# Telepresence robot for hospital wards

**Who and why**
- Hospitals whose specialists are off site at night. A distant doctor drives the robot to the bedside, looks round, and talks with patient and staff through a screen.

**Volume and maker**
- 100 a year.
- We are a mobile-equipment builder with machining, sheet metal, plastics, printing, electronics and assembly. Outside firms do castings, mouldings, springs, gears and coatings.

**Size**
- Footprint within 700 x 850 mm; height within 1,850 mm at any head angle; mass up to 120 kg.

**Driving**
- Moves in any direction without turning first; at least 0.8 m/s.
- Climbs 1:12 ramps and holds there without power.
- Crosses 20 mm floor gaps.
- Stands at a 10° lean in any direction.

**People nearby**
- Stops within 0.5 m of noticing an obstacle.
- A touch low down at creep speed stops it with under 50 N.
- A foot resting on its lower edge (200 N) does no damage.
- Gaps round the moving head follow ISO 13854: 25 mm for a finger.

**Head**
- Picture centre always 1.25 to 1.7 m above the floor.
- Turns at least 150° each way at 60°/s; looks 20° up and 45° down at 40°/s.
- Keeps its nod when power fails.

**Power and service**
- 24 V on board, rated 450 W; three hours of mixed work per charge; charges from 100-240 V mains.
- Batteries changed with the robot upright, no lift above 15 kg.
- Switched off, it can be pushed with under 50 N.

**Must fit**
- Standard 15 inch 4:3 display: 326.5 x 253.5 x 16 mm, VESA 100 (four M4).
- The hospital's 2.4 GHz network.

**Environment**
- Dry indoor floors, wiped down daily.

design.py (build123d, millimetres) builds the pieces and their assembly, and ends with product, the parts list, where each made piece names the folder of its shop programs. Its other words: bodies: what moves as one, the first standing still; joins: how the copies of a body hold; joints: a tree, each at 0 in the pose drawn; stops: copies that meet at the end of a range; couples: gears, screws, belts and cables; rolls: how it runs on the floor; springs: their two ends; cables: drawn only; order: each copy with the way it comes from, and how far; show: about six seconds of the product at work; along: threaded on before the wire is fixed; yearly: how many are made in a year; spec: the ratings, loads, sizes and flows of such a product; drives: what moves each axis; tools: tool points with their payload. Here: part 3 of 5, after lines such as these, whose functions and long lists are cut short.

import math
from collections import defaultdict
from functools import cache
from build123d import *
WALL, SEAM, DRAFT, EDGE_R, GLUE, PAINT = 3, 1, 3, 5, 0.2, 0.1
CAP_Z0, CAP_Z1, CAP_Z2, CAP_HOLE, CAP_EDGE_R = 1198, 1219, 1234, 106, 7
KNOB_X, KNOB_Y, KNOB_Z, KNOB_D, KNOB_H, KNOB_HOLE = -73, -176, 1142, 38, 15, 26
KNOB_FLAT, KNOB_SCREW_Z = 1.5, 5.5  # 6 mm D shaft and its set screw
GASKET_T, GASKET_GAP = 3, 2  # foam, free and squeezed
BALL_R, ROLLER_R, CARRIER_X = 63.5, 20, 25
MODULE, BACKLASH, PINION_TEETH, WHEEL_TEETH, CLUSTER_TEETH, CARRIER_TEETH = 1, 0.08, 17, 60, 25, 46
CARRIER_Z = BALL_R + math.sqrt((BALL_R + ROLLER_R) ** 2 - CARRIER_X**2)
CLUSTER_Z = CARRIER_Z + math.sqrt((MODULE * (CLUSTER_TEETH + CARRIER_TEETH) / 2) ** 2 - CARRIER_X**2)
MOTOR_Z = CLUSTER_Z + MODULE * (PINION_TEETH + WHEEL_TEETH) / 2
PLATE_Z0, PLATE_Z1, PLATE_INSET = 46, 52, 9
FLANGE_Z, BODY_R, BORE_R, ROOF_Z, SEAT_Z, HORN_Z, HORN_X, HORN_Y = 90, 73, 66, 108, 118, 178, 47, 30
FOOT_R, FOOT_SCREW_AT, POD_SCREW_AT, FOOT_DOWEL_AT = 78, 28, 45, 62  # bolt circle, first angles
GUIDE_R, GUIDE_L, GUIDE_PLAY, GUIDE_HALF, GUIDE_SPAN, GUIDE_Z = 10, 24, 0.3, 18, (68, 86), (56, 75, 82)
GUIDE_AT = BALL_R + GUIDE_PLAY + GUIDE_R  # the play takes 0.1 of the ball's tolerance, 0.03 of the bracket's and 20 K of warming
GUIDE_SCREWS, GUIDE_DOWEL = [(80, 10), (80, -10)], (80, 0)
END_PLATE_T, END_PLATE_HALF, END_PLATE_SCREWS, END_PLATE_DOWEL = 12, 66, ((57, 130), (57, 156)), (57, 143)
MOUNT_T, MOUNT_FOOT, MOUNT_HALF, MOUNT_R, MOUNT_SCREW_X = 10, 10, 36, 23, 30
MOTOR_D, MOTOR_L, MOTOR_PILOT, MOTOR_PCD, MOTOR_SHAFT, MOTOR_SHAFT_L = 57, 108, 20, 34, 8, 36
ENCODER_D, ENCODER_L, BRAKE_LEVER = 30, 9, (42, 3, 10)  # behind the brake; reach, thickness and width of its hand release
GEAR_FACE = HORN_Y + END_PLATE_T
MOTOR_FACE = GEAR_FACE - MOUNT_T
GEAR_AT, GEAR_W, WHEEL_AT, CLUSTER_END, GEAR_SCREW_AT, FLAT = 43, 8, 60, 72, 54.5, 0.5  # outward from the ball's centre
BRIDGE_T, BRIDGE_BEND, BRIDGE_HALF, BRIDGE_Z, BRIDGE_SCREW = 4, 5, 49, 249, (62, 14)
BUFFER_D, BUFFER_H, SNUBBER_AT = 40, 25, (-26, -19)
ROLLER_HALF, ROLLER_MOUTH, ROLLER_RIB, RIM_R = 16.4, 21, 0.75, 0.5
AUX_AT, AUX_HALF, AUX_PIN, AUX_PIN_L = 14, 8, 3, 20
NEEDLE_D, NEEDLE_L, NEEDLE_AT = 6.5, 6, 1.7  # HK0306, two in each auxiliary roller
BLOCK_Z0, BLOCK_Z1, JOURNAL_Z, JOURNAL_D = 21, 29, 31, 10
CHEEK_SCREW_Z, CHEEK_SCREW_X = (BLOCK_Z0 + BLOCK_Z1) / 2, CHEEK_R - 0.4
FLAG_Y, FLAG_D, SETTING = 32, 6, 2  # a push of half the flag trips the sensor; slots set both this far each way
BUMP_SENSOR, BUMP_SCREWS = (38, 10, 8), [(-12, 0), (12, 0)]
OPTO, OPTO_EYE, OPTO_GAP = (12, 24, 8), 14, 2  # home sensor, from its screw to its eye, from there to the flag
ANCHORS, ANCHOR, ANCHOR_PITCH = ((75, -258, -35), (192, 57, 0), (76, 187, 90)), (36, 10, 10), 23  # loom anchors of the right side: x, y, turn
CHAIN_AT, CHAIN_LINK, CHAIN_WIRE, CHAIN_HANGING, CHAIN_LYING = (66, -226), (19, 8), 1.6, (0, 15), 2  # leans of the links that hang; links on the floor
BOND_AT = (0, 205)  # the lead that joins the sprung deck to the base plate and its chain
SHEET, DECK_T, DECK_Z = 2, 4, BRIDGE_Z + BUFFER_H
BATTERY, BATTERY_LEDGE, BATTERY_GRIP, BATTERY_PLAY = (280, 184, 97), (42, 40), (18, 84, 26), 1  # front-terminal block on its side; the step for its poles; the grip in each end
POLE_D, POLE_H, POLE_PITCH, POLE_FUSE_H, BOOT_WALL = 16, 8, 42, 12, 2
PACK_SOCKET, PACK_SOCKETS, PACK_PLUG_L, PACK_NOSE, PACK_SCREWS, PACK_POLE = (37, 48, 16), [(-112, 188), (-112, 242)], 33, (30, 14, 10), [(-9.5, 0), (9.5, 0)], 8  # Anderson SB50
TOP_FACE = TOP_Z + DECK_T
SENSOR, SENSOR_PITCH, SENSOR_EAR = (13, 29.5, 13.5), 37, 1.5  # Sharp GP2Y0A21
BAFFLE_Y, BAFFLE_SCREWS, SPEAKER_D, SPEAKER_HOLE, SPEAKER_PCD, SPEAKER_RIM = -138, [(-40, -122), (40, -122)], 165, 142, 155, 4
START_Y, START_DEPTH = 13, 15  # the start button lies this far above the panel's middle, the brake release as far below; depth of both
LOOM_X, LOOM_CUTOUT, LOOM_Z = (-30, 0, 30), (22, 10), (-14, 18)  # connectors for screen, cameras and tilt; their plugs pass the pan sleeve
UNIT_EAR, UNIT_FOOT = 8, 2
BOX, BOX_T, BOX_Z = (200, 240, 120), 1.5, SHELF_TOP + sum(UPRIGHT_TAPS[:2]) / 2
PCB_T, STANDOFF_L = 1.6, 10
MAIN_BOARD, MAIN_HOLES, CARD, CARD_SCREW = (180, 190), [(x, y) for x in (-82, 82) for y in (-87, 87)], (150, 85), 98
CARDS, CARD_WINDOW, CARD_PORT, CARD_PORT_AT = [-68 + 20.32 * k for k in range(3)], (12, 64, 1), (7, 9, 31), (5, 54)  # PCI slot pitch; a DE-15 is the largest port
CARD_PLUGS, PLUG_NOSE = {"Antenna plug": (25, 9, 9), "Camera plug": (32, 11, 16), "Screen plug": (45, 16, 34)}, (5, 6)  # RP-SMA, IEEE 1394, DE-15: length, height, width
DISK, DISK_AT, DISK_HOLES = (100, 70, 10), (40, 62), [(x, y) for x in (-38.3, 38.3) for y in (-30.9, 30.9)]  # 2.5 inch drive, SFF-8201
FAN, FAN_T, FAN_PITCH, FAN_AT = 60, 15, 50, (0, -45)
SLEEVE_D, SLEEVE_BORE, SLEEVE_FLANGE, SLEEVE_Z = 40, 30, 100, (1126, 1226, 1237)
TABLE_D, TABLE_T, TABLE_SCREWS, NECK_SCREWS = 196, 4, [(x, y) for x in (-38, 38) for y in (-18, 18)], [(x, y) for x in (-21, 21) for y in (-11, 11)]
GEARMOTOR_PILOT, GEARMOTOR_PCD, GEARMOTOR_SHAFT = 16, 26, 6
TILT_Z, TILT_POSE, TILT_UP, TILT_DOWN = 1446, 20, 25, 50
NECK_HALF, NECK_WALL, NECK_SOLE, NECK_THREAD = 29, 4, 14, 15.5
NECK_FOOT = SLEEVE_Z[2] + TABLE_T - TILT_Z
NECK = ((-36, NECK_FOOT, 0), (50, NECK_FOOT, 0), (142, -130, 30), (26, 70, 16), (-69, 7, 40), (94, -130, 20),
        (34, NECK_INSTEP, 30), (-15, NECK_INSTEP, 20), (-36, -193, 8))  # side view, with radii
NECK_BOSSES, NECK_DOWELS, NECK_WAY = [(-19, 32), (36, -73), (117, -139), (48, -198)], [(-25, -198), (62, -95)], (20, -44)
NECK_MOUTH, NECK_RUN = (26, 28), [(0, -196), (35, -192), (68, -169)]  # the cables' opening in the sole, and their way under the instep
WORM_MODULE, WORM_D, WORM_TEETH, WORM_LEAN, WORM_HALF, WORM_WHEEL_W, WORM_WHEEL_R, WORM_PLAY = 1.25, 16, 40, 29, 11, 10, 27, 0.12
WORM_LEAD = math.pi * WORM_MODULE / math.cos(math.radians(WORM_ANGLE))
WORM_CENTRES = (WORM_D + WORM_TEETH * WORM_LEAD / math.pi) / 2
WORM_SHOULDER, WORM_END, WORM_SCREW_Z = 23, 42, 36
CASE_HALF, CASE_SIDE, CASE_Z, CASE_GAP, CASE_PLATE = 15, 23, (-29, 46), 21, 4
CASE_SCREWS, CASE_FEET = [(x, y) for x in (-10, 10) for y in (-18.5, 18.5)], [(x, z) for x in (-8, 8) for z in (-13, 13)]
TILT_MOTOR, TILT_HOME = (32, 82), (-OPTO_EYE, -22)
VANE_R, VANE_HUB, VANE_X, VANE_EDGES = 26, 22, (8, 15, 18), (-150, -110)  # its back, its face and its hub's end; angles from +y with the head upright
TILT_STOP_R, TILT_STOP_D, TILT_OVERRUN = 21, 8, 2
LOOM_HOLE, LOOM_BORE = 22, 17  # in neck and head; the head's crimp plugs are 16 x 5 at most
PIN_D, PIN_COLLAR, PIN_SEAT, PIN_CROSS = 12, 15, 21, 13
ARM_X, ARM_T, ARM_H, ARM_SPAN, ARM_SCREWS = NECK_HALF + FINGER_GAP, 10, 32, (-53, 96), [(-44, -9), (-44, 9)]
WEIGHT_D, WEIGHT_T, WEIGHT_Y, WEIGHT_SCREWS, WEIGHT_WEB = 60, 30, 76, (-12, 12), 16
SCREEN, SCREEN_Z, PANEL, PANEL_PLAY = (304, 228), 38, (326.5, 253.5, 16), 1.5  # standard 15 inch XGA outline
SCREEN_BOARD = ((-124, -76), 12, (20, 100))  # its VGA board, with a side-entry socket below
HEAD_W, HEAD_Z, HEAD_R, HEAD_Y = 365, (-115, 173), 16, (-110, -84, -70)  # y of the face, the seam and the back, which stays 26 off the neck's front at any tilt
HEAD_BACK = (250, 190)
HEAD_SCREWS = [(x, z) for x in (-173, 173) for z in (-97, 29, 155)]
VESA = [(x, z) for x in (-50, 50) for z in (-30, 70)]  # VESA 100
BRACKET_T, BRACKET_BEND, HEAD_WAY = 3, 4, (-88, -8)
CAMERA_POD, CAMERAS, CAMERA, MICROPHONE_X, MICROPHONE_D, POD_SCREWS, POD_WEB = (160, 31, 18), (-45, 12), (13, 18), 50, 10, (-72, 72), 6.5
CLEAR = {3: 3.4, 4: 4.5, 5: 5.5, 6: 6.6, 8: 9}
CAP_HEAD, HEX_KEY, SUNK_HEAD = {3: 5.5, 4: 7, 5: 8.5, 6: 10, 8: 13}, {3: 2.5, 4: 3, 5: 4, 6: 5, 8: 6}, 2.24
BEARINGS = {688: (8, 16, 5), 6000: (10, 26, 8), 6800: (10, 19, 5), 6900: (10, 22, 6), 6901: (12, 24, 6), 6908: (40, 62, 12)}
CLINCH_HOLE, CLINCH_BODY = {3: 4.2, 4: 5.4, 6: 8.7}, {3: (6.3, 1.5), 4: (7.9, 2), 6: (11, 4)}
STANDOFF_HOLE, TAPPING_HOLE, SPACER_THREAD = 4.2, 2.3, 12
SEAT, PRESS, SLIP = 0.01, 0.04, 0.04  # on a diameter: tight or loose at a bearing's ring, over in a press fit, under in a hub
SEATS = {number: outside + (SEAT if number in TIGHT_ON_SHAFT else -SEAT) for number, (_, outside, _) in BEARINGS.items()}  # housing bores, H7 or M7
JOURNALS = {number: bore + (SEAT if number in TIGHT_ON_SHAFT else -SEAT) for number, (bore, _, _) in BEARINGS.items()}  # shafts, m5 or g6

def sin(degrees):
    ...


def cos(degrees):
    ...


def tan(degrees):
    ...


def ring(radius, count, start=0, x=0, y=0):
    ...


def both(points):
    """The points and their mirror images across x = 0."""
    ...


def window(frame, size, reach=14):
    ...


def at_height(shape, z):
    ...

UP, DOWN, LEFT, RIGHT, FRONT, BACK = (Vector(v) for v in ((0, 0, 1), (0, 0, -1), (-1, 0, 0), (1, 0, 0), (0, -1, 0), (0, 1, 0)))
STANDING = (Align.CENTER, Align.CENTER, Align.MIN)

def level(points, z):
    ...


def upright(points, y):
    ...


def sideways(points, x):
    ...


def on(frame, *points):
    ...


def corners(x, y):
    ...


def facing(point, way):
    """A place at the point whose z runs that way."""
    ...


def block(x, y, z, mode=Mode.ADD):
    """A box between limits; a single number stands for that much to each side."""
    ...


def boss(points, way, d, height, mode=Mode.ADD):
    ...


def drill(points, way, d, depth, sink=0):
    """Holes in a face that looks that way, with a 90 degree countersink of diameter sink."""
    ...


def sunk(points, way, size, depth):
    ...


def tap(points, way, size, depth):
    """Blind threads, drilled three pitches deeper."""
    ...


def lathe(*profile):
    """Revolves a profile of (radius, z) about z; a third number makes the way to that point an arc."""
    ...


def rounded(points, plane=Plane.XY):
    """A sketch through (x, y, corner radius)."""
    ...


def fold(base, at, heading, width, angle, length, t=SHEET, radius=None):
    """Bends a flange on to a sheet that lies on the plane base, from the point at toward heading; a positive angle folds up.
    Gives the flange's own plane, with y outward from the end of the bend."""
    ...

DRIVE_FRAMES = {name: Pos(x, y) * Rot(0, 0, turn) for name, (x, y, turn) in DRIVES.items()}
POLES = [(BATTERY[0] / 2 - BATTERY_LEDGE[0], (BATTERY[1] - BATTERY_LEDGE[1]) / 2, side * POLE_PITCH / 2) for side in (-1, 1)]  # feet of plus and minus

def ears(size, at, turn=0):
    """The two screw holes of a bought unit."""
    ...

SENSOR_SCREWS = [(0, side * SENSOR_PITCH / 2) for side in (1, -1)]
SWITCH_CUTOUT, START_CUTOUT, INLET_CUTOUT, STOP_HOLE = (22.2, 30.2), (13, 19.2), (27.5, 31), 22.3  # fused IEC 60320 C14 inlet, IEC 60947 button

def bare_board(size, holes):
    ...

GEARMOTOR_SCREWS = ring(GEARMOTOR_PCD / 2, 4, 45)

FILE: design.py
def make_turntable():
    """Carries the neck, and laps over the deck's opening as a dust collar."""
    with BuildPart() as table:
        bore = SLEEVE_BORE / 2 + 2.05
        lathe((bore, 0), (TABLE_D / 2, 0), (TABLE_D / 2, TABLE_T - 1.5), (TABLE_D / 2 - 4, TABLE_T), (bore, TABLE_T))
        sunk(level(TABLE_SCREWS, TABLE_T), UP, 5, TABLE_T)
        sunk(level(NECK_SCREWS, 0), DOWN, 4, TABLE_T)
    return table.part


# ---------------------------------------------------------------- neck
WORM_FRAME = Plane(Vector(0, cos(WORM_LEAN), sin(WORM_LEAN)) * WORM_CENTRES, (0, -cos(WORM_LEAN), -sin(WORM_LEAN)), (0, sin(WORM_LEAN), -cos(WORM_LEAN)))
NECK_FLOOR = NECK_HALF - NECK_WALL
CASE_FIXINGS = [WORM_FRAME.from_local_coords(p) for p in upright(CASE_FEET, -NECK_HALF)]
STOP_LEAD = TILT_OVERRUN + math.degrees(math.asin(TILT_STOP_D / 2 / TILT_STOP_R))
TILT_STOPS = [ring(TILT_STOP_R, 1, angle)[0] for angle in (VANE_EDGES[0] - TILT_UP - STOP_LEAD, VANE_EDGES[1] + TILT_DOWN + STOP_LEAD)]


def neck_half(side):
    """One dished half of the neck, which bows back so that the head can nod."""
    out, (_, outside, width) = RIGHT * side, BEARINGS[6901]
    with BuildPart() as half:
        extrude(rounded(NECK, Plane.YZ), NECK_HALF, dir=out)
        fillet([e for e in half.edges().group_by(Axis((0, 0, 0), out))[-1]], 3)
        with BuildSketch(Plane.YZ) as room:
            offset(rounded(NECK), -NECK_WALL)
            with Locations((0, NECK_FOOT)):
                Rectangle(200, 2 * NECK_SOLE, mode=Mode.SUBTRACT)
            with Locations(*NECK_BOSSES, *NECK_DOWELS):
                Circle(6, mode=Mode.SUBTRACT)
            offset(amount=-5.2)
            offset(amount=5.2)
        extrude(room.sketch, NECK_FLOOR, dir=out, mode=Mode.SUBTRACT)
        boss([out * PIN_SEAT], out, outside + 6, NECK_FLOOR - PIN_SEAT)
        drill([out * PIN_SEAT], -out, SEATS[6901], width, outside + 0.8)
        drill([out * PIN_SEAT], -out, outside - 5, NECK_HALF)
        with BuildSketch(Plane.YZ) as duct:  # for the cables
            offset(rounded(NECK), -NECK_WALL)
            with Locations((-NECK_MOUTH[1] / 2, NECK_FOOT)):
                Rectangle(200, 6 * NECK_SOLE, align=(Align.MIN, Align.CENTER), mode=Mode.INTERSECT)
                Rectangle(NECK_MOUTH[1], 2 * NECK_SOLE, align=(Align.MIN, Align.CENTER))
            with Locations(*NECK_BOSSES):
                Circle(6, mode=Mode.SUBTRACT)
            offset(amount=-5.2)
            offset(amount=5.2)
        extrude(duct.sketch, NECK_MOUTH[0] / 2, dir=out, mode=Mode.SUBTRACT)
        tap([(x, y, NECK_FOOT) for x, y in NECK_SCREWS if x * side > 0], DOWN, 4, NECK_THREAD)
    return half.part


def make_neck_right():
    with BuildPart() as half:
        add(neck_half(1))
        with BuildSketch(Plane.YZ.offset(PIN_SEAT)):  # the feet of the vane's two stops
            Circle(BEARINGS[6901][1] / 2 + 3.2)
            for stop in TILT_STOPS:
                SlotArc(Edge.make_line((0, 0), stop), TILT_STOP_D + 1)
            offset(amount=5.2)
            offset(amount=-5.2)
            Circle(BEARINGS[6901][1] / 2 + 2, mode=Mode.SUBTRACT)
        extrude(amount=NECK_FLOOR - PIN_SEAT)
        boss(sideways(TILT_STOPS, PIN_SEAT), LEFT, TILT_STOP_D, PIN_SEAT - VANE_X[0] - 1)
        tap(sideways(NECK_BOSSES, 0), LEFT, 4, 12)
        drill(sideways(NECK_DOWELS, 0), LEFT, 5, 9, 5.8)
        sunk(CASE_FIXINGS, RIGHT, 4, NECK_WALL)
        drill([(NECK_HALF, *TILT_HOME)], RIGHT, 3, NECK_WALL)
    return half.part


def make_neck_left():
    with BuildPart() as half:
        add(neck_half(-1))
        drill(sideways(NECK_BOSSES, -NECK_HALF), LEFT, CLEAR[4], NECK_HALF)
        drill(sideways(NECK_BOSSES, -NECK_HALF), LEFT, 7.5, NECK_HALF - 20)
        drill(sideways(NECK_DOWELS, 0), RIGHT, 5.05, 9, 5.8)
        drill([(-NECK_HALF, *NECK_WAY)], LEFT, LOOM_HOLE, NECK_WALL)
    return half.part


def make_worm_case():
    _, outside, width = BEARINGS[6900]
    with BuildPart() as case:
        block(CASE_HALF, (-NECK_FLOOR, CASE_SIDE), CASE_Z)
        window(Plane((0, CASE_SIDE, 0), BACK, RIGHT), (2 * (CASE_SIDE + 13), 2 * CASE_GAP, 5.2), CASE_HALF)
        drill([(0, 0, CASE_Z[0])], DOWN, SEATS[6900], WORM_SHOULDER + width - CASE_Z[0], outside + 0.8)
        drill([(0, 0, CASE_Z[1])], UP, outside - 4, CASE_Z[1])
        drill([(0, CASE_SIDE, WORM_SCREW_Z)], BACK, 7, CASE_SIDE)  # for the set screw's key
        drill(upright(CASE_FEET, -NECK_FLOOR), FRONT, 4, NECK_FLOOR)
        tap(level(CASE_SCREWS, CASE_Z[1]), UP, 3, 8)
        tap(level(CASE_SCREWS[::3], CASE_Z[0]), DOWN, 3, 8)
    return case.part


def case_plate(hole, screws):
    with BuildPart() as plate:
        with BuildSketch():
            RectangleRounded(2 * CASE_HALF, 2 * CASE_SIDE + 2, 3)
            Circle(hole / 2, mode=Mode.SUBTRACT)
        extrude(amount=CASE_PLATE)
        drill(level(screws, 0), DOWN, CLEAR[3], CASE_PLATE)
    return plate.part


def make_thrust_cap():
    return case_plate(BEARINGS[6900][1] - 4, CASE_SCREWS[::3])


def make_tilt_motor_plate():
    with BuildPart() as plate:
        add(case_plate(GEARMOTOR_PILOT, CASE_SCREWS))
        sunk(level(GEARMOTOR_SCREWS, 0), DOWN, 3, CASE_PLATE)
    return plate.part


def worm_blank(stock=0):
    """stock: left on the journals for grinding."""
    journal, neck, tip, end = JOURNALS[6900] / 2 + stock, WORM_D / 2 - 1.4 * WORM_MODULE, WORM_D / 2 + WORM_MODULE, CASE_Z[0] - 1
    half = [(tip, WORM_HALF - 1), (neck, WORM_HALF + 2), (neck, WORM_SHOULDER), (journal, WORM_SHOULDER)]
    with BuildPart() as blank:
        lathe((0, end), (journal - 0.5, end), (journal, end + 0.5), *[(r, -z) for r, z in reversed(half)], *half, (journal, WORM_END - 0.5), (journal - 0.5, WORM_END), (0, WORM_END))
        drill([(0, 0, WORM_END)], UP, GEARMOTOR_SHAFT, 13, GEARMOTOR_SHAFT + 0.6)
    return blank.part


def worm_gap(r):
    """Half the width of the worm's groove at radius r."""
    return WORM_LEAD / 4 + WORM_PLAY / 2 + (r - WORM_D / 2) * tan(20)


WORM_ROOT = WORM_D / 2 - 1.25 * WORM_MODULE


def make_worm():  # single start, right hand
    over = WORM_D / 2 + WORM_MODULE + 0.3
    with BuildPart() as groove:
        with BuildSketch(Plane.XZ):
            Polygon((WORM_ROOT, -worm_gap(WORM_ROOT)), (over, -worm_gap(over)), (over, worm_gap(over)), (WORM_ROOT, worm_gap(WORM_ROOT)), align=None)
        sweep(path=Edge.make_helix(WORM_LEAD, WORM_LEAD, WORM_D / 2), is_frenet=True)
    with BuildPart() as worm:
        add(worm_blank(), rotation=(0, 0, 45))
        for turn in range(-4, 4):
            add(Pos(0, 0, turn * WORM_LEAD) * groove.part, mode=Mode.SUBTRACT)
        boss([(0, 0, WORM_SCREW_Z)], BACK, 3, WORM_D, Mode.SUBTRACT)
    return worm.part


def wheel_gap(z):
    """The gap that the worm's thread rolls out of the wheel, in the plane that lies z beside the worm's axis."""
    pitch_r, rise = WORM_CENTRES - WORM_D / 2, WORM_LEAD / 2 / math.pi
    deepest, shallowest = math.sqrt((WORM_D - WORM_ROOT) ** 2 - z**2), WORM_CENTRES - WORM_WHEEL_R - 0.2

    def point(reach, side, root=False):
        r = math.hypot(reach, z)
        along = side * (WORM_LEAD / 4 + WORM_PLAY / 4 - (r - WORM_D / 2) * tan(20)) + rise * math.atan2(z, reach)
        contact = 0 if root else (reach - WORM_D / 2) / (side * tan(20) * reach / r + rise * z / r**2)
        return Vector(WORM_CENTRES - reach, contact, z).rotate(Axis.Z, math.degrees((along - contact) / pitch_r))

    a, b = ([point(deepest, side, True), *(point(reach, side) for reach in (deepest - 0.2, (deepest + shallowest) / 2, shallowest))] for side in (-1, 1))
    return Wire([Edge.make_line(*a[:2]), Edge.make_three_point_arc(*a[1:]), Edge.make_line(a[3], b[3]),
                 Edge.make_three_point_arc(*b[:0:-1]), Edge.make_line(b[1], b[0]), Edge.make_line(b[0], a[0])])


def make_worm_wheel():
    """Throated, so that it bears on the worm along a line: 150 MPa under the head's weight, 280 at the rated torque."""
    half, throat = WORM_WHEEL_W / 2, WORM_D / 2 - WORM_MODULE
    mouth = math.sqrt(throat**2 - (WORM_CENTRES - WORM_WHEEL_R) ** 2)
    gap = Solid.make_loft([wheel_gap((half + 0.2) * k / 2) for k in range(-2, 3)])
    with BuildPart() as wheel:
        lathe((0, -half), (WORM_WHEEL_R, -half), (WORM_WHEEL_R, -mouth), (WORM_WHEEL_R, mouth, throat), (WORM_WHEEL_R, half),
              (11, half), (11, PIN_SEAT - 1), (7.5, PIN_SEAT - 1), (7.5, PIN_SEAT), (0, PIN_SEAT))
        drill([(0, 0, -half)], DOWN, PIN_D, PIN_SEAT + half, PIN_D + 0.8)
        drill([(0, PIN_D, PIN_CROSS)], BACK, 4, 2 * PIN_D)
        with PolarLocations(0, WORM_TEETH, 180 / WORM_TEETH):
            add(gap, mode=Mode.SUBTRACT)
    return wheel.part


def make_tilt_pin():
    """z runs to the left, as one faces the screen. A collar and the wheel's hub lie between the bearings; each end has a flat for an arm."""
    end, r, collar = ARM_X + ARM_T - 0.5, JOURNALS[6901] / 2, (PIN_COLLAR - SLIP) / 2
    with BuildPart() as pin:
        lathe((0, -end), (r - 0.5, -end), (r, 0.5 - end), (r, -PIN_SEAT), (collar, -PIN_SEAT), (collar, -WORM_WHEEL_W / 2), (r, -WORM_WHEEL_W / 2), (r, end - 0.5), (r - 0.5, end), (0, end))
        for side in (1, -1):
            drill([(0, PIN_D, side * PIN_CROSS)], BACK, 4, 2 * PIN_D)  # for the dowels of wheel and vane
            block(PIN_D, (PIN_D / 2 - 2 * FLAT, PIN_D), (side * (ARM_X + 1), side * end), Mode.SUBTRACT)
    return pin.part


def tilt_vane_blank():
    back, face, end = VANE_X
    with BuildPart() as vane:
        with BuildSketch(Plane.XY.offset(-face)) as sector:
            Polygon((0, 0), *[(-2 * VANE_R * cos(edge), 2 * VANE_R * sin(edge)) for edge in reversed(VANE_EDGES)], align=None)
            Circle(VANE_R, mode=Mode.INTERSECT)
            Circle(VANE_HUB / 2)
            fillet([v for v in sector.vertices() if v.Y < -1 and math.hypot(v.X, v.Y) < VANE_HUB / 2 + 1], 3.2)
        extrude(amount=face - back)
        boss([(0, 0, -end)], UP, VANE_HUB, end - face)
        drill([(0, 0, -back)], UP, PIN_COLLAR, end - back, PIN_COLLAR + 0.8)
    return vane.part


def make_tilt_vane():
    """On the tilt pin, and in its frame. It covers the home sensor from 20 degrees down to the end, so that the sensor tells which way home lies."""
    with BuildPart() as vane:
        add(tilt_vane_blank())
        drill([(0, VANE_HUB, -PIN_CROSS)], BACK, 4, 2 * VANE_HUB)
    return vane.part


def tilt_arm_blank():
    with BuildPart() as arm:
        with BuildSketch(Plane.YZ):
            with Locations((sum(ARM_SPAN) / 2, 0)):
                RectangleRounded(ARM_SPAN[1] - ARM_SPAN[0], ARM_H, 6)
        extrude(amount=ARM_T / 2, both=True)
        for way in (RIGHT, LEFT):
            drill([way * ARM_T / 2], way, PIN_D, ARM_T, PIN_D + 0.8)
        drill(sideways(ARM_SCREWS + [(WEIGHT_Y + y, 0) for y in WEIGHT_SCREWS], ARM_T / 2), RIGHT, 5, ARM_T)
    return arm.part

def make_tilt_arm():
    with BuildPart() as arm:
        add(tilt_arm_blank())
        drill([(0, 0, ARM_H / 2)], UP, 5, ARM_H / 2)
    return arm.part


def make_counterweight():
    with BuildPart() as weight:
        Cylinder(WEIGHT_D / 2, WEIGHT_T, align=STANDING)
        chamfer(weight.edges().filter_by(GeomType.CIRCLE), 1.5)
        screws = [(x, 0, WEIGHT_T) for x in WEIGHT_SCREWS]
        drill(screws, UP, CLEAR[5], WEIGHT_T)
        drill(screws, UP, 10, WEIGHT_T - WEIGHT_WEB)
    return weight.part


# ---------------------------------------------------------------- head
HEAD_MID, HEAD_H = sum(HEAD_Z) / 2, HEAD_Z[1] - HEAD_Z[0]
PANEL_BACK = HEAD_Y[0] + WALL + GASKET_GAP + PANEL[2]
LENS_Z, POD_SCREW_Y = HEAD_Z[1] + CAMERA_POD[2] / 2, HEAD_Y[0] + 12


def head_plane(y, z=HEAD_MID):
    return Plane((0, y, z), RIGHT, FRONT)


def make_head_bracket():
    web, root = head_plane(PANEL_BACK + BRACKET_T, 0), ARM_X + ARM_T - BRACKET_BEND
    with BuildPart() as bracket:
        with BuildSketch(web):
            with Locations((0, (VESA[0][1] + VESA[1][1]) / 2)):
                RectangleRounded(120, 120, 8)
            Rectangle(2 * root, ARM_H)
        extrude(amount=BRACKET_T)
        for side in (1, -1):
            fold(web, (side * root, 0), 90 - 90 * side, ARM_H, -90, ARM_SCREWS[0][0] + 9 - PANEL_BACK - BRACKET_T - BRACKET_BEND, BRACKET_T, BRACKET_BEND)
            drill(sideways(ARM_SCREWS, side * (ARM_X + ARM_T)), LEFT * side, CLEAR[5], BRACKET_T)
        drill(upright(VESA, PANEL_BACK), FRONT, CLEAR[4], BRACKET_T)
    return bracket.part


def make_bezel():
    face, seam, _ = HEAD_Y
    with BuildPart() as bezel:
        with BuildSketch(head_plane(seam)):
            RectangleRounded(HEAD_W, HEAD_H, HEAD_R)
        extrude(amount=seam - face)
        fillet(bezel.edges().group_by(Axis.Y)[0], EDGE_R)
        with BuildSketch(head_plane(seam)):
            RectangleRounded(HEAD_W - 2 * WALL, HEAD_H - 2 * WALL, HEAD_R - WALL)
        extrude(amount=seam - face - WALL, mode=Mode.SUBTRACT)
        for y, grow in ((face, 4), (face + WALL - 1, 0), (face + WALL, 0)):
            with BuildSketch(head_plane(y, SCREEN_Z)):
                RectangleRounded(SCREEN[0] + grow, SCREEN[1] + grow, 1 + grow / 2)
        loft(ruled=True, mode=Mode.SUBTRACT)
        with BuildSketch(head_plane(face + WALL, SCREEN_Z)):  # rib round the panel
            Rectangle(PANEL[0] + 2 * PANEL_PLAY + 4, PANEL[1] + 2 * PANEL_PLAY + 4)
            Rectangle(PANEL[0] + 2 * PANEL_PLAY, PANEL[1] + 2 * PANEL_PLAY, mode=Mode.SUBTRACT)
        extrude(amount=-8)
        for x, z in HEAD_SCREWS:
            block((x - math.copysign(4, x), math.copysign(HEAD_W / 2 - WALL + 1, x)), (face + WALL, seam), (z - 4, z + 4))
        drill(upright(HEAD_SCREWS, seam), BACK, TAPPING_HOLE, 12, 3.2)
        for x in POD_SCREWS:
            block((x - 5, x + 5), (face + WALL, POD_SCREW_Y + 5), (SCREEN_Z + PANEL[1] / 2 + PANEL_PLAY, HEAD_Z[1] - 1))
            drill([(x, POD_SCREW_Y, HEAD_Z[1])], UP, TAPPING_HOLE, 8)
        block(POD_SCREWS[1] - 10, (PANEL_BACK - 1, seam), (HEAD_Z[1] - WALL, HEAD_Z[1]), Mode.SUBTRACT)  # for the camera leads
    return bezel.part


def make_screen_gasket():  # takes up the scatter in the screen's depth
    with BuildPart() as gasket:
        with BuildSketch(head_plane(HEAD_Y[0] + WALL, SCREEN_Z)):
            RectangleRounded(PANEL[0] - 2, PANEL[1] - 2, 2)
            RectangleRounded(SCREEN[0] + 2, SCREEN[1] + 2, 1, mode=Mode.SUBTRACT)
        extrude(amount=-GASKET_T)
    return gasket.part


def head_back_form(inset=0):
    _, seam, back = HEAD_Y
    with BuildPart() as form:
        for y, size, radius in ((seam, (HEAD_W, HEAD_H), HEAD_R), (seam + 4 - inset * 0.75, (HEAD_W, HEAD_H), HEAD_R), (back - inset, HEAD_BACK, 40)):
            with BuildSketch(head_plane(y)):
                RectangleRounded(size[0] - 2 * inset, size[1] - 2 * inset, radius - inset)
        loft(ruled=True)
    return form.part


def make_head_cover():
    (_, seam, back), foot = HEAD_Y, PANEL_BACK + BRACKET_T
    with BuildPart() as cover:
        add(head_back_form())
        add(head_back_form(WALL), mode=Mode.SUBTRACT)
        boss(upright(HEAD_SCREWS, seam), BACK, 11, 4.5)
        drill(upright(HEAD_SCREWS, back), BACK, 6.5, back - seam - WALL)
        drill(upright(HEAD_SCREWS, back), BACK, 3.2, back - seam)
        boss(upright(VESA, foot), BACK, 14, back - foot)
        drill(upright(VESA, back), BACK, 8.5, back - foot - WALL)
        drill(upright(VESA, back), BACK, CLEAR[4], back - foot)
        for side in (1, -1):
            window(Plane((side * (ARM_X + ARM_T + BRACKET_T / 2), back, 0), RIGHT, FRONT), (BRACKET_T + 1.5, ARM_H + 1.5, 0.5))
        drill([(HEAD_WAY[0], back, HEAD_WAY[1])], BACK, LOOM_HOLE, WALL)
    return cover.part


def make_camera_pod():
    wide, deep, high = CAMERA_POD
    face, top = HEAD_Y[0] + 1, HEAD_Z[1] + high
    with BuildPart() as pod:
        block(wide / 2, (face, face + deep), (HEAD_Z[1], top))
        fillet([e for e in pod.edges() if e.center().Z > HEAD_Z[1] + 1], 2)
        block(POD_SCREWS[1] - 10, (face + CAMERA[1] + 1, face + deep - WALL), (HEAD_Z[1], top - 2), Mode.SUBTRACT)
        for x, d in [*((x, CAMERA[0]) for x in CAMERAS), (MICROPHONE_X, MICROPHONE_D)]:
            drill([(x, face, LENS_Z)], FRONT, d + 0.2, CAMERA[1], d + 1)
            drill([(x, face, LENS_Z)], FRONT, d - 3, CAMERA[1] + 2)
        screws = [(x, POD_SCREW_Y, top) for x in POD_SCREWS]
        drill(screws, UP, 6.5, high - POD_WEB)
        drill(screws, UP, 3.2, high)
    return pod.part


# ---------------------------------------------------------------- standard parts and bought units
def make_screw(standard, d, length):
    with BuildPart() as screw:
        tip = [(0, -length), (0.38 * d, -length), (d / 2, 0.12 * d - length)]
        if standard == "ISO4762":
            head, key = [(d / 2, 0), (CAP_HEAD[d] / 2, 0), (CAP_HEAD[d] / 2, d), (0, d)], HEX_KEY[d]
        elif standard == "ISO7380":
            head, key = [(d / 2, 0), (0.95 * d, 0), (0.95 * d, 0.1 * d), (0.4 * d, 0.55 * d, -d), (0, 0.55 * d)], 0.625 * d
        elif standard == "ISO10642":
            head, key = [(d / 2, (1 - SUNK_HEAD) * d / 2), (SUNK_HEAD * d / 2, 0), (0, 0)], 0.625 * d
        elif standard == "ISO4026":
            head, key = [(d / 2, 0), (0, 0)], d / 2
        else:
            tip = [(0, -length), (0.1 * d, -length), (d / 2, 0.8 * d - length)]
            head, key = [(d / 2, 0), (0.95 * d, 0), (0.95 * d, 0.48 * d), (0.62 * d, 0.83 * d), (0, 0.83 * d)], 0.7 * d
        lathe(*tip, *head)
        with BuildSketch(Plane.XY.offset(head[-1][1])):
            RegularPolygon(key / 2, 6, major_radius=False)
        extrude(amount=-0.4 * d, mode=Mode.SUBTRACT)
    return screw.part


def make_dowel(d, length):
    with BuildPart() as dowel:
        Cylinder(d / 2, length, align=STANDING)
        chamfer(dowel.edges().filter_by(GeomType.CIRCLE), d / 10)
    return dowel.part


def sleeve(bore, *steps):
    """Rings of (diameter, from, to) round one bore."""
    with BuildPart() as part:
        for d, z0, z1 in steps:
            boss([(0, 0, z0)], UP, d, z1 - z0)
        if bore:
            Hole(bore / 2)
    return part.part


def ring_gap(number):
    """The inner ring's outside diameter, and the span of the row of balls."""
    bore, outside, width = BEARINGS[number]
    return bore + 0.32 * (outside - bore), 0.4 * width, 0.6 * width


def make_inner_ring(number):
    (bore, _, width), (shoulder, low, high) = BEARINGS[number], ring_gap(number)
    return sleeve(bore, (shoulder - 1.2, 0, width), (shoulder, 0, low - 0.1), (shoulder, high + 0.1, width))


def make_outer_ring(number):
    (_, outside, width), (shoulder, low, high) = BEARINGS[number], ring_gap(number)
    with BuildPart() as outer:
        boss([(0, 0, 0)], UP, outside, width)
        drill([(0, 0, 0)], DOWN, shoulder - 0.8, width)
        drill([(0, 0, 0)], DOWN, shoulder + 0.6, low)
        drill([(0, 0, width)], UP, shoulder + 0.6, width - high)
    return outer.part


def make_clinch_nut(size):
    across, height = CLINCH_BODY[size]
    return sleeve(size, (CLINCH_HOLE[size], -0.9, 0), (across, 0, height))


def make_standoff():
    return sleeve(3, (STANDOFF_HOLE, 0, STANDOFF_L))


def make_washer():
    return sleeve(4.3, (9, 0, 0.8))


def make_grommet(bore, hole, wall):
    return sleeve(bore, (hole + 4, -1.5, 0), (hole, 0, wall), (hole + 1.6, wall, wall + 1.5))


def make_buffer():
    with BuildPart() as buffer:
        Cylinder(BUFFER_D / 2, BUFFER_H, align=STANDING)
        drill([(0, 0, 0)], DOWN, 8, 11)
        drill([(0, 0, BUFFER_H)], UP, 8, 11)
    return buffer.part


def make_rubber_stop(d, height):
    return sleeve(0, (4, -4, 0), (d, 0, height))


CAP_POST_L, GRIP_POST_L = CAP_Z2 - WALL - TOP_FACE, CAP_Z1 - WALL - TOP_FACE


def make_spacer(size, across, length, stud=0):
    with BuildPart() as post:
        with BuildSketch():
            RegularPolygon(across / 2, 6, major_radius=False)
        extrude(amount=length)
        drill([(0, 0, length)], UP, size, SPACER_THREAD)
        boss([(0, 0, 0)], DOWN, size, stud) if stud else drill([(0, 0, 0)], DOWN, size, SPACER_THREAD)
    return post.part


def motor_case(d, length, pilot, screws, size, shaft):
    with BuildPart() as case:
        add(sleeve(0, (pilot - SLIP, 0, 2), (d, -length, 0), (0.8 * d, -length - d / 3, -length)))
        block(d / 7, (0, d / 2), (-length - d / 3 + 1, -length - 1))
        drill([(0, 0, 2)], UP, shaft + 0.1, 32)
        drill(level(screws, 0), UP, size, 8)
    return case.part


def motor_shaft(d, length, flat):
    with BuildPart() as shaft:
        boss([(0, 0, -29.9)], UP, d - SEAT, length + 29.9)
        block((d / 2 - FLAT, d), d, (length - flat, length), Mode.SUBTRACT)
    return shaft.part


def make_drive_motor():
    reach, thick, wide = BRAKE_LEVER
    with BuildPart() as motor:
        add(motor_case(MOTOR_D, MOTOR_L, MOTOR_PILOT, ring(MOTOR_PCD / 2, 4, 45), 4, MOTOR_SHAFT))
        boss([(0, 0, -MOTOR_L - MOTOR_D / 3)], DOWN, ENCODER_D, ENCODER_L)
        with Locations((0, 0, -MOTOR_L - MOTOR_D / 6)):
            block(wide / 2, (-reach, 0), thick / 2)
    return motor.part


def make_drive_rotor():
    return motor_shaft(MOTOR_SHAFT, MOTOR_SHAFT_L, 20)


def make_gearmotor(d, length):
    return motor_case(d, length - d / 3, GEARMOTOR_PILOT, GEARMOTOR_SCREWS, 3, GEARMOTOR_SHAFT)


def make_gearmotor_shaft(length):
    return motor_shaft(GEARMOTOR_SHAFT, length, 12)


def make_battery():
    """Origin: its middle."""
    long, wide, high = (size / 2 for size in BATTERY)
    with BuildPart() as battery:
        Box(*BATTERY)
        fillet(battery.edges(), 4)
        block((long - BATTERY_LEDGE[0], long), (wide - BATTERY_LEDGE[1], wide), high, Mode.SUBTRACT)
        for way in (RIGHT, LEFT):
            window(Plane(way * long, BACK, way), (*BATTERY_GRIP[1:], 8), BATTERY_GRIP[0])
        boss(POLES, RIGHT, POLE_D, POLE_H)
        drill([Vector(pole) + RIGHT * POLE_H for pole in POLES], RIGHT, 6, POLE_H + 2)
    return battery.part


def make_pole_fuse():  # with its bolt and the lead's lug
    return sleeve(0, (6, -POLE_H, 0), (POLE_D, 0, POLE_FUSE_H))


def make_pole_boot():
    """Stretched over a pole and its fuse; the lead leaves through its end."""
    with BuildPart() as boot:
        add(sleeve(6.5, (POLE_D + 2 * BOOT_WALL, 0, POLE_H + POLE_FUSE_H + BOOT_WALL)))
        drill([(0, 0, 0)], DOWN, POLE_D - 0.5, POLE_H + POLE_FUSE_H)
    return boot.part


def make_pack_socket():
    with BuildPart() as socket:
        Box(*PACK_SOCKET, align=STANDING)
        with Locations((0, (PACK_SOCKET[1] - PACK_NOSE[1]) / 2, PACK_SOCKET[2] / 2)):
            Box(*PACK_NOSE, mode=Mode.SUBTRACT)
        drill(level(PACK_SCREWS, 0), DOWN, CLEAR[3], PACK_SOCKET[2])
    return socket.part


def make_pack_plug():
    """Origin: under the socket's mouth."""
    with BuildPart() as plug:
        block(PACK_SOCKET[0] / 2, (0, PACK_PLUG_L), (0, PACK_SOCKET[2]))
        with Locations((0, -PACK_NOSE[1] / 2, PACK_SOCKET[2] / 2)):
            Box(*PACK_NOSE)
    return plug.part


def make_loom_anchor():
    with BuildPart() as anchor:
        with BuildSketch():
            SlotOverall(*ANCHOR[:2])
        extrude(amount=ANCHOR[2])
        block(3, ANCHOR[1], (ANCHOR[2] - 5, ANCHOR[2] - 2.5), Mode.SUBTRACT)  # for the tie
        drill(level(ring(ANCHOR_PITCH / 2, 2), 0), DOWN, 5, ANCHOR[2])
    return anchor.part


def make_static_chain():
    """Hangs from its eye, and trails on the floor. Origin: the eye's upper face."""
    (long, wide), joint = CHAIN_LINK, Vector(0, 9, -2)
    pitch, lying = long - 2 * CHAIN_WIRE + 0.3, (wide + CHAIN_WIRE) / 2 * sin(45) - PLATE_Z0
    landing = math.degrees(math.acos((joint.Z - lying) / pitch - sum(map(cos, CHAIN_HANGING))))
    with BuildPart() as chain:
        add(sleeve(4.3, (9, -0.8, 0)))
        block(1.5, (4, joint.Y + 1), (-1.5, 0))
        for k, lean in enumerate((*CHAIN_HANGING, landing, *[90] * CHAIN_LYING)):
            run = DOWN.rotate(Axis.X, lean) * pitch
            with BuildSketch(Plane(Pos(joint + run / 2) * Rot(lean, 0, 0) * Rot(0, 0, 45 + 90 * k) * Rot(90, 0, 0))):
                SlotOverall(long, wide, rotation=90)
                SlotOverall(long - 2 * CHAIN_WIRE, wide - 2 * CHAIN_WIRE, rotation=90, mode=Mode.SUBTRACT)
            extrude(amount=CHAIN_WIRE / 2, both=True)
            joint += run
    return chain.part


def make_unit(size):
    """A cased unit with a screw ear at each end."""
    with BuildPart() as unit:
        Box(*size, align=STANDING)
        fillet(unit.edges().filter_by(Axis.Z), 3)
        block(size[0] / 2 + 2 * UNIT_EAR - 1, size[1] / 2 - 4, (0, UNIT_FOOT))
        drill(level(ears(size, (0, 0)), 0), DOWN, CLEAR[4], UNIT_FOOT)
    return unit.part


def make_range_sensor():
    wide, long, deep = SENSOR
    with BuildPart() as sensor:
        block(wide / 2, long / 2, (0, deep - 1))
        boss([(0, y, deep - 1) for y in (-9.5, 9.5)], UP, 8, 1)
        block((-wide / 2 - 5, 0), 5, (0, 7))  # socket
        with BuildSketch():
            SlotCenterToCenter(SENSOR_PITCH, 7.5, rotation=90)
        extrude(amount=SENSOR_EAR)
        drill(level(SENSOR_SCREWS, 0), DOWN, 3.2, SENSOR_EAR)
    return sensor.part


def make_optical_sensor():
    wide, long, high = OPTO
    with BuildPart() as sensor:
        block(wide / 2, (-5, long - 5), (0, 4))
        block(wide / 2, (5, long - 5), (0, high))
        Hole(1.6)
        drill([(0, OPTO_EYE, high)], UP, 4, 0.5)
    return sensor.part


def make_bumper_sensor():
    long, wide, high = BUMP_SENSOR
    with BuildPart() as sensor:
        with BuildSketch():
            RectangleRounded(long, wide, 2)
            with Locations(*BUMP_SCREWS):
                SlotCenterToCenter(2 * SETTING, 3.2, mode=Mode.SUBTRACT)
        extrude(amount=high / 2)
        block(6, wide / 2, (0, high))
        drill([(0, 0, high)], UP, 1, 0.5)
    return sensor.part


def make_speaker():
    with BuildPart() as speaker:
        cone = SPEAKER_HOLE / 2 - 1
        lathe((0, -54), (36, -54), (36, -32), (cone, -4), (cone, 0), (SPEAKER_D / 2, 0), (SPEAKER_D / 2, SPEAKER_RIM), (cone - 2, SPEAKER_RIM), (18, -22), (0, -16))
        drill(level(ring(SPEAKER_PCD / 2, 4, 45), 0), DOWN, CLEAR[4], SPEAKER_RIM)
    return speaker.part


def make_ring_nut(bore, outside, height):
    return sleeve(bore, (outside, *sorted((0, height))))


def make_volume_pot():
    with BuildPart() as pot:
        add(sleeve(0, (17, -SHEET - 9, -SHEET), (7, -SHEET, 7)))
        drill([(0, 0, 7)], UP, 6.1, 14)
    return pot.part


def make_volume_shaft():
    with BuildPart() as shaft:
        start = BAFFLE_Y - KNOB_Y
        boss([(0, 0, -6.9)], UP, 6, start + KNOB_H - 4 + 6.9)
        block(3, (-3, -KNOB_FLAT), (start - 1, start + KNOB_H), Mode.SUBTRACT)
    return shaft.part


def make_stop_button():
    with BuildPart() as button:
        lathe((0, -36), (10, -36), (10, -14), (11, -14), (11, 0), (15, 0), (15, 10), (9, 10), (9, 20), (20, 20), (20, 26), (0, 31, -45))
    return button.part


def panel_insert(cutout, depth, t=SHEET):
    with BuildPart() as insert:
        with BuildSketch():
            RectangleRounded(cutout[0] - 0.1, cutout[1] - 0.1, 1)
        extrude(amount=-depth)
        block(cutout[0] / 2 + 2, cutout[1] / 2 + 2, (0, 2.5))
        block(4, cutout[1] / 2 + 0.5, (-t - 2, -t - 0.05))  # barbs
    return insert.part


def make_rocker(cutout, depth, t=SHEET):
    half = cutout[1] / 2 - 3
    with BuildPart() as switch:
        add(panel_insert(cutout, depth, t))
        with BuildSketch(Plane.YZ):
            Polygon((-half, 2.5), (half, 2.5), (half, 8), (0, 4), align=None)
        extrude(amount=cutout[0] / 2 - 2, both=True)
    return switch.part


def make_start_button():
    with BuildPart() as button:
        add(panel_insert(START_CUTOUT, START_DEPTH))
        boss([(0, 0, 2.5)], UP, 11, 2)
    return button.part


def make_loom_connector():
    """A panel socket with its latched plug on top."""
    with BuildPart() as connector:
        add(panel_insert(LOOM_CUTOUT, -LOOM_Z[0]))
        block(LOOM_CUTOUT[0] / 2, LOOM_CUTOUT[1] / 2 - 0.5, (0, LOOM_Z[1]))
        block(2.5, (0, LOOM_CUTOUT[1] / 2 + 2), (5, LOOM_Z[1] - 2))  # latch
    return connector.part


def make_inlet_boot():
    wide, high = (size - 0.1 for size in INLET_CUTOUT)
    with BuildPart() as boot:
        with BuildSketch(Plane.XY.offset(-SHEET - 2.5)):
            RectangleRounded(wide + 3, high + 3, 2.5)
        extrude(amount=-23)
        with BuildSketch():
            RectangleRounded(wide - 0.9, high - 0.9, 1)  # stretched over the inlet
        extrude(amount=-26, mode=Mode.SUBTRACT)
        boss([(0, 0, -14)], FRONT, 6.5, high, Mode.SUBTRACT)  # mains lead
        boss([(0, 7, 0)], DOWN, 3, 30, Mode.SUBTRACT)  # earth lead
    return boot.part


def make_mains_inlet():
    with BuildPart() as inlet:
        add(panel_insert(INLET_CUTOUT, 24))
        block(12, (-3, 13), (-14, 3), Mode.SUBTRACT)
        with Locations((-7, 3), (0, 7), (7, 3)):
            block(1, 2, (-14, -2))
        block(12, (-14, -5), (2.5, 3.5))  # fuse drawer
    return inlet.part


def make_ring_lug():
    with BuildPart() as lug:
        add(sleeve(4.3, (8, 0, 0.8)))
        block(2, (-8, -3), (0, 0.8))
        boss([(0, -7, 2.4)], FRONT, 4, 7)
    return lug.part


def make_nut(size, across, height):
    with BuildPart() as nut:
        with BuildSketch():
            RegularPolygon(across / 2, 6, major_radius=False)
            Circle(size / 2, mode=Mode.SUBTRACT)
        extrude(amount=height)
    return nut.part


def make_antenna():
    return sleeve(0, (7, -13, 0), (11, 0, 52))


def make_main_board():
    with BuildPart() as board:
        add(bare_board(MAIN_BOARD, MAIN_HOLES))
        for y in CARDS:
            block((-25, 62), (y - 4.5, y + 4.5), (PCB_T, 15))
            block((-22, 59), (y - PCB_T / 2, y + PCB_T / 2), (7, 15), Mode.SUBTRACT)
        block((-10, 60), (5, 75), (PCB_T, 10))
        with Locations((25, 40)), GridLocations(0, 8.5, 1, 9):
            block(35, 1, (10, 40))  # heat sink
        with Locations((-30, 35)), GridLocations(10, 0, 2, 1):
            block(2, 45, (PCB_T, 32))  # memory
    return board.part


def make_plug_in_card():
    """Origin: on the main board's underside, below its slot."""
    wall, screw = BOX[0] / 2 - BOX_T, CARD_SCREW - STANDOFF_L
    with BuildPart() as card:
        block((wall - CARD[0], wall - 1), PCB_T / 2, (16, 10 + CARD[1]))
        block((-22, 59), PCB_T / 2, (7, 16))
        block((wall - 6, wall), (-2, 12), (screw - 7, screw + 7))
        block((wall - 1, wall), (-2, 12), (16, screw))
        with Locations((wall + CARD_PORT[0] / 2, CARD_PORT_AT[0], CARD_PORT_AT[1] - STANDOFF_L)):
            Box(*CARD_PORT)
        with Locations((-20, 0, 45), (20, 0, 65), (55, 0, 42)):
            block(12, (0, 4), 12)
        drill([(wall, 6, screw)], RIGHT, 3, 6)
        drill([(wall + CARD_PORT[0], CARD_PORT_AT[0], CARD_PORT_AT[1] - STANDOFF_L)], RIGHT, PLUG_NOSE[1], PLUG_NOSE[0])
    return card.part


def make_card_plug(long, high, wide):
    """Origin: on the port's face, z outward."""
    with BuildPart() as plug:
        with BuildSketch():
            RectangleRounded(high, wide, 4)
        extrude(amount=long)
        chamfer(at_height(plug, long), 2)
        boss([(0, 0, 0)], DOWN, PLUG_NOSE[1], PLUG_NOSE[0])
    return plug.part


def make_disk():
    with BuildPart() as disk:
        Box(*DISK, align=STANDING)
        drill(level(DISK_HOLES, 0), DOWN, 3, 6)
    return disk.part


def make_fan():
    with BuildPart() as fan:
        with BuildSketch():
            RectangleRounded(FAN, FAN, 4)
            Circle(FAN / 2 - 2, mode=Mode.SUBTRACT)
        extrude(amount=FAN_T)
        with PolarLocations(0, 2, angular_range=180):
            block(FAN / 2 - 1, 1.5, (0, 2))
        add(sleeve(0, (24, 0, 2), (8, 2, FAN_T - 3)))
        drill(level(corners(FAN_PITCH / 2, FAN_PITCH / 2), 0), DOWN, CLEAR[3], FAN_T)
    return fan.part


def make_fan_rotor():
    with BuildPart() as rotor:
        boss([(0, 0, 2.1)], UP, 24, FAN_T - 3)
        with PolarLocations(19, 7), Locations(Pos(0, 0, 8.5) * Rot(40, 0, 0)):
            Box(16, 12, 1)
        drill([(0, 0, 2.1)], DOWN, 8.1, FAN_T - 5)
    return rotor.part


def make_screen():
    with BuildPart() as screen:
        block(PANEL[0] / 2, (PANEL_BACK - PANEL[2], PANEL_BACK), (SCREEN_Z - PANEL[1] / 2, SCREEN_Z + PANEL[1] / 2))
        block(SCREEN_BOARD[0], (PANEL_BACK, PANEL_BACK + SCREEN_BOARD[1]), SCREEN_BOARD[2])
        drill(upright(VESA, PANEL_BACK), BACK, 4, 8)
    return screen.part


def make_capsule(d):
    """A camera or the microphone, its face on z = 0."""
    with BuildPart() as capsule:
        lathe((0, -CAMERA[1]), (d / 2, -CAMERA[1]), (d / 2, 0), (d / 2 - 1.2, 0), (d / 2 - 2, -1.5), (0, -0.6, -d))
    return capsule.part


# ---------------------------------------------------------------- where each copy goes, and in which order
PLACES, BODIES, JOINS, JOINTS, COUPLES, MOTORS = defaultdict(list), defaultdict(list, base=[]), [], [], [], []


class Stage:
    """A sub-assembly, built aside in a frame of its own."""

    def __init__(self, name, frame=Location(), body="base"):
        self.name, self.frame, self.body, self.steps = name, frame, body, []

    def point(self, *point):
        return (self.frame * Pos(*point)).position

    def way(self, way):
        return self.point(way) - self.frame.position

    def copy(self, piece, place, body=None):
        PLACES[piece].append(self.frame * place)
        name = f"{piece}-{len(PLACES[piece])}"
        BODIES[body or self.body].append(name)
        return name

    def step(self, names, way=UP, travel=40, path=None, **how):
        if self.steps and "in_place" not in how:
            how |= {"path": [self.way(leg) for leg in path]} if path else {"from": self.way(way), "travel": travel}
        self.steps.append({"put": names, **how})

    def many(self, piece, places, way=UP, travel=40, body=None, join=None, **how):
        names = [self.copy(piece, place, body) for place in places]
        self.step(names, way, travel, **how)
        JOINS.extend([name, *join] for name in names if join)
        return names

    def put(self, piece, place=Location(), *move, **how):
        return self.many(piece, [place], *move, **how)[0]

    def fasten(self, piece, points, way, **how):
        return self.many(piece, [facing(point, way) for point in points], way, **how)

    def clinch(self, sheet, size, points, way):
        self.fasten(f"Clinch nut M{size}", points, way, join=(sheet, "press"))

    def unit(self, fixed, moving, way, travel=50):
        """The two parts of a bought unit, each as (piece, place, body)."""
        names = [self.copy(*part) for part in (fixed, moving)]
        self.step(names, way, travel)
        return names

    def bearing(self, number, place, way, outer_body, inner_body):
        return self.unit((f"Outer ring {number}", place, outer_body), (f"Inner ring {number}", place, inner_body), way, 100)

    def aside(self, name, place=Location(), body=None):
        return Stage(name, self.frame * place, body or self.body)

    def take(self, stage, *move, **how):
        self.steps.append({"group": stage.name, "steps": stage.steps})
        self.step([f"@{stage.name}"], *move, **how)

    def hinge(self, name, on, at, axis, moves=None, **more):
        JOINTS.append({"name": name, "type": "hinge", "on": on, "moves": moves or name, "at": self.point(at), "axis": self.way(axis), **more})


def seat_bearing(rings, housing=None, shaft=None):
    """Presses the outer ring into its housing, or the inner one on to its shaft."""
    JOINS.append([rings[0], housing, "press"] if housing else [rings[1], shaft, "press"])


def meshing(centre, count, other_centre, other_count, other_turn, near=0):
    """The turn nearest to near at which a gear's teeth fall into the gaps of another."""
    line = math.degrees(math.atan2(centre[1] - other_centre[1], centre[0] - other_centre[0]))
    turn, pitch = line + 180 - (180 - (line - other_turn) * other_count) / count, 360 / count
    return turn - pitch * round((turn - near) / pitch)


def build_carrier(carrier):
    name = carrier.name
    primary = carrier.put("Primary roller", Rot(0, 90, 0), body=f"{name} primary")
    carrier.hinge(name, "base", (0, 0, 0), UP)
    carrier.hinge(f"{name} primary", name, (0, 0, 0), RIGHT)
    for k, way in enumerate((RIGHT, LEFT), 1):
        rings = carrier.bearing(6800, facing(way * ROLLER_RIB, way), way, f"{name} primary", name)
        side = carrier.aside(f"{name} cheek {k}", Rot(0, 0, 180 * (k - 1)))
        cheek = side.put("Carrier cheek")
        barrel = side.aside(f"{name} auxiliary {k}", facing((AUX_AT, 0, 0), BACK), f"{name} auxiliary {k}")
        roller = barrel.put("Auxiliary roller")
        for end in (UP, DOWN):
            barrel.fasten("Needle bearing", [end * NEEDLE_AT], end, join=(roller, "press"))
        side.take(barrel, RIGHT)
        side.put("Roller pin", facing((AUX_AT, -AUX_PIN_L / 2, 0), BACK), BACK, join=(cheek, "press"))
        side.hinge(f"{name} auxiliary {k}", name, (AUX_AT, 0, 0), BACK)
        carrier.take(side, way)
        seat_bearing(rings, primary)
    ends = [carrier.put("Carrier drive end"), carrier.put("Carrier idle end", Rot(180, 0, 0), DOWN)]
    for way in (RIGHT, LEFT):
        carrier.fasten("Sunk screw M3x10", [way * CHEEK_SCREW_X + end * CHEEK_SCREW_Z for end in (UP, DOWN)], way)
    for way, end in zip((UP, DOWN), ends):
        seat_bearing(carrier.bearing(6000, facing(way * JOURNAL_Z, way), way, "base", name), shaft=end)
    return primary


def build_drive(name):
    drive = Stage(f"{name} drive", DRIVE_FRAMES[name])
    housing, axial = drive.put("Drive housing"), Plane.XZ.location
    for k in range(1, 5):
        guide = drive.aside(f"{name} guide {k}", Rot(0, 0, 90 * k))
        bracket = guide.put("Guide bracket")
        guide.put("Guide roller", facing((GUIDE_AT, 0, BALL_R), BACK), DOWN, body=guide.name)
        guide.put("Dowel 5x36", facing((GUIDE_AT, -GUIDE_HALF, BALL_R), BACK), BACK, join=(bracket, "press"))
        guide.put("Dowel 4x12", Pos(*GUIDE_DOWEL, GUIDE_Z[1]), join=(bracket, "press"))
        guide.hinge(guide.name, "base", (GUIDE_AT, 0, BALL_R), BACK)
        drive.take(guide, DOWN)
        drive.fasten("Cap screw M4x14", [Vector(p).rotate(Axis.Z, 90 * k) for p in level(GUIDE_SCREWS, FLANGE_Z)], UP)
    drive.fasten("Dowel 5x14", level(ring(FOOT_R, 2, FOOT_DOWEL_AT), PLATE_Z1 + 9), DOWN, join=(housing, "press"))
    for way in (FRONT, BACK):
        drive.fasten("Dowel 4x12", upright(both([END_PLATE_DOWEL]), way.Y * (HORN_Y - 6.5)), way, join=(housing, "press"))
    drive.put("Tail plate", Rot(0, 0, 180) * axial * Pos(0, 0, HORN_Y), BACK, 70)
    drive.fasten("Cap screw M5x20", upright(both(END_PLATE_SCREWS), GEAR_FACE), BACK)

    centres, middle, top = both([(CARRIER_X, CARRIER_Z)]), (0, CLUSTER_Z), (0, MOTOR_Z)
    cluster_turn = meshing(middle, CLUSTER_TEETH, centres[0], CARRIER_TEETH, 0)
    turns = (0, meshing(centres[1], CARRIER_TEETH, middle, CLUSTER_TEETH, cluster_turn, 90))  # a quarter turn out of phase
    places, built = [axial * Pos(*centre) * Rot(0, 0, turn) for centre, turn in zip(centres, turns)], []
    for k, place in enumerate(places, 1):
        carrier = drive.aside(f"{name} carrier {k}", place, f"{name} carrier {k}")
        built.append(build_carrier(carrier))
        drive.take(carrier, path=[FRONT * 12, UP * 70])
    front = drive.aside(f"{name} gear plate", axial)
    gear_plate = front.put("Gear plate", Pos(0, 0, HORN_Y))
    front.put("Cluster axle", Pos(*middle), DOWN, 50, join=(gear_plate, "press"))
    drive.take(front, FRONT, 70)
    drive.fasten("Cap screw M5x20", upright(both(END_PLATE_SCREWS), -GEAR_FACE), FRONT)
    gears = []
    for k, place in enumerate(places, 1):
        gears.append(drive.put("Carrier gear", place, FRONT, body=f"{name} carrier {k}"))
        screw = Plane(place * facing((JOURNAL_D / 2 - FLAT + 5, 0, GEAR_SCREW_AT), RIGHT))
        drive.put("Set screw M4x5", screw.location, screw.z_dir, 12, body=f"{name} carrier {k}")

    cluster = drive.aside(f"{name} cluster", axial * Pos(*middle) * Rot(0, 0, cluster_turn), f"{name} cluster")
    cluster_pinion = cluster.put("Cluster pinion")
    wheel = cluster.put("Laminate wheel", join=(cluster_pinion, "press"))
    for z, way in ((GEAR_AT, DOWN), (CLUSTER_END, UP)):
        seat_bearing(cluster.bearing(688, facing((0, 0, z), -way), way, cluster.body, "base"), cluster_pinion)
    cluster.hinge(cluster.name, "base", (0, 0, WHEEL_AT), UP)
    drive.take(cluster, FRONT)
    drive.fasten("Washer M4", upright([middle], -CLUSTER_END), FRONT)
    drive.fasten("Button screw M4x8", upright([middle], -CLUSTER_END - 0.8), FRONT)

    motor, rotor = drive.aside(f"{name} motor", axial * Pos(*top)), f"{name} rotor"
    face, turn = Pos(0, 0, MOTOR_FACE), Rot(0, 0, meshing(top, PINION_TEETH, middle, WHEEL_TEETH, cluster_turn, 90))
    motor.put("Motor mount", face)
    pair = motor.unit(("Drive motor", face), ("Drive rotor", face * turn, rotor), DOWN)
    motor.fasten("Cap screw M4x16", level(ring(MOTOR_PCD / 2, 4, 45), GEAR_FACE), UP)
    pinion = motor.put("Motor pinion", turn, body=rotor)
    screw = Plane(turn * facing((MOTOR_SHAFT / 2 - FLAT + 4, 0, GEAR_SCREW_AT), RIGHT))
    motor.put("Set screw M3x4", screw.location, screw.z_dir, 12, body=rotor)
    motor.hinge(rotor, "base", (0, 0, MOTOR_FACE), UP)
    drive.take(motor, UP, 60)
    drive.fasten("Cap screw M4x20", level(both([(MOUNT_SCREW_X, MOUNT_T / 2 - GEAR_FACE)]), HORN_Z + MOUNT_FOOT), UP)

    bridge = drive.aside(f"{name} bridge")
    bridge.put("Bridge")
    bridge.put("Rubber buffer", Pos(0, 0, BRIDGE_Z))
    bridge.fasten("Button screw M8x12", [(0, 0, BRIDGE_Z - BRIDGE_T)], DOWN)
    bridge.put("Snubber", Pos(*SNUBBER_AT, BRIDGE_Z))
    drive.take(bridge, UP, 80)
    drive.fasten("Cap screw M5x12", level(corners(*BRIDGE_SCREW), HORN_Z + BRIDGE_T), UP)

    JOINTS.append({"name": f"{name} ball", "type": "ball", "on": "base", "moves": f"{name} ball", "at": drive.point(0, 0, BALL_R), "axis": drive.way(FRONT), "range": [-720, 720]})
    spin = f"{name} ball.turn"
    COUPLES.extend([
        {"follows": f"{name} carrier 1", "drive": spin, "friction": True, "between": [built[0], f"Ball-{len(MOTORS) + 1}"]},
        {"follows": cluster.name, "drive": f"{name} carrier 1", "ratio": -CARRIER_TEETH / CLUSTER_TEETH, "between": [cluster_pinion, gears[0]]},
        {"follows": f"{name} carrier 2", "drive": cluster.name, "ratio": -CLUSTER_TEETH / CARRIER_TEETH, "between": [gears[1], cluster_pinion]},
        {"follows": rotor, "drive": cluster.name, "ratio": -WHEEL_TEETH / PINION_TEETH, "between": [pinion, wheel]}])
    # 0.32 N m at 3000 rpm, through gears and rollers of 20.6:1 at 85%: 0.96 m/s; the peak is where the rollers slip on a rear ball
    MOTORS.append({"joint": spin, "by": pair, "rated": 5.5, "peak": 9.5, "speed": 870, "brake": True})
    return drive


def fit_bond(stage, z, way):
    """One end of the bonding lead, on a washer whose teeth bite through the coat."""
    seat = Plane((*BOND_AT, z), BACK * way.Z, way).location
    for piece, height in (("Lock washer", 0), ("Ring lug", 0.5), ("Button screw M4x6", 1.3)):
        stage.put(piece, seat * Pos(0, 0, height), way)
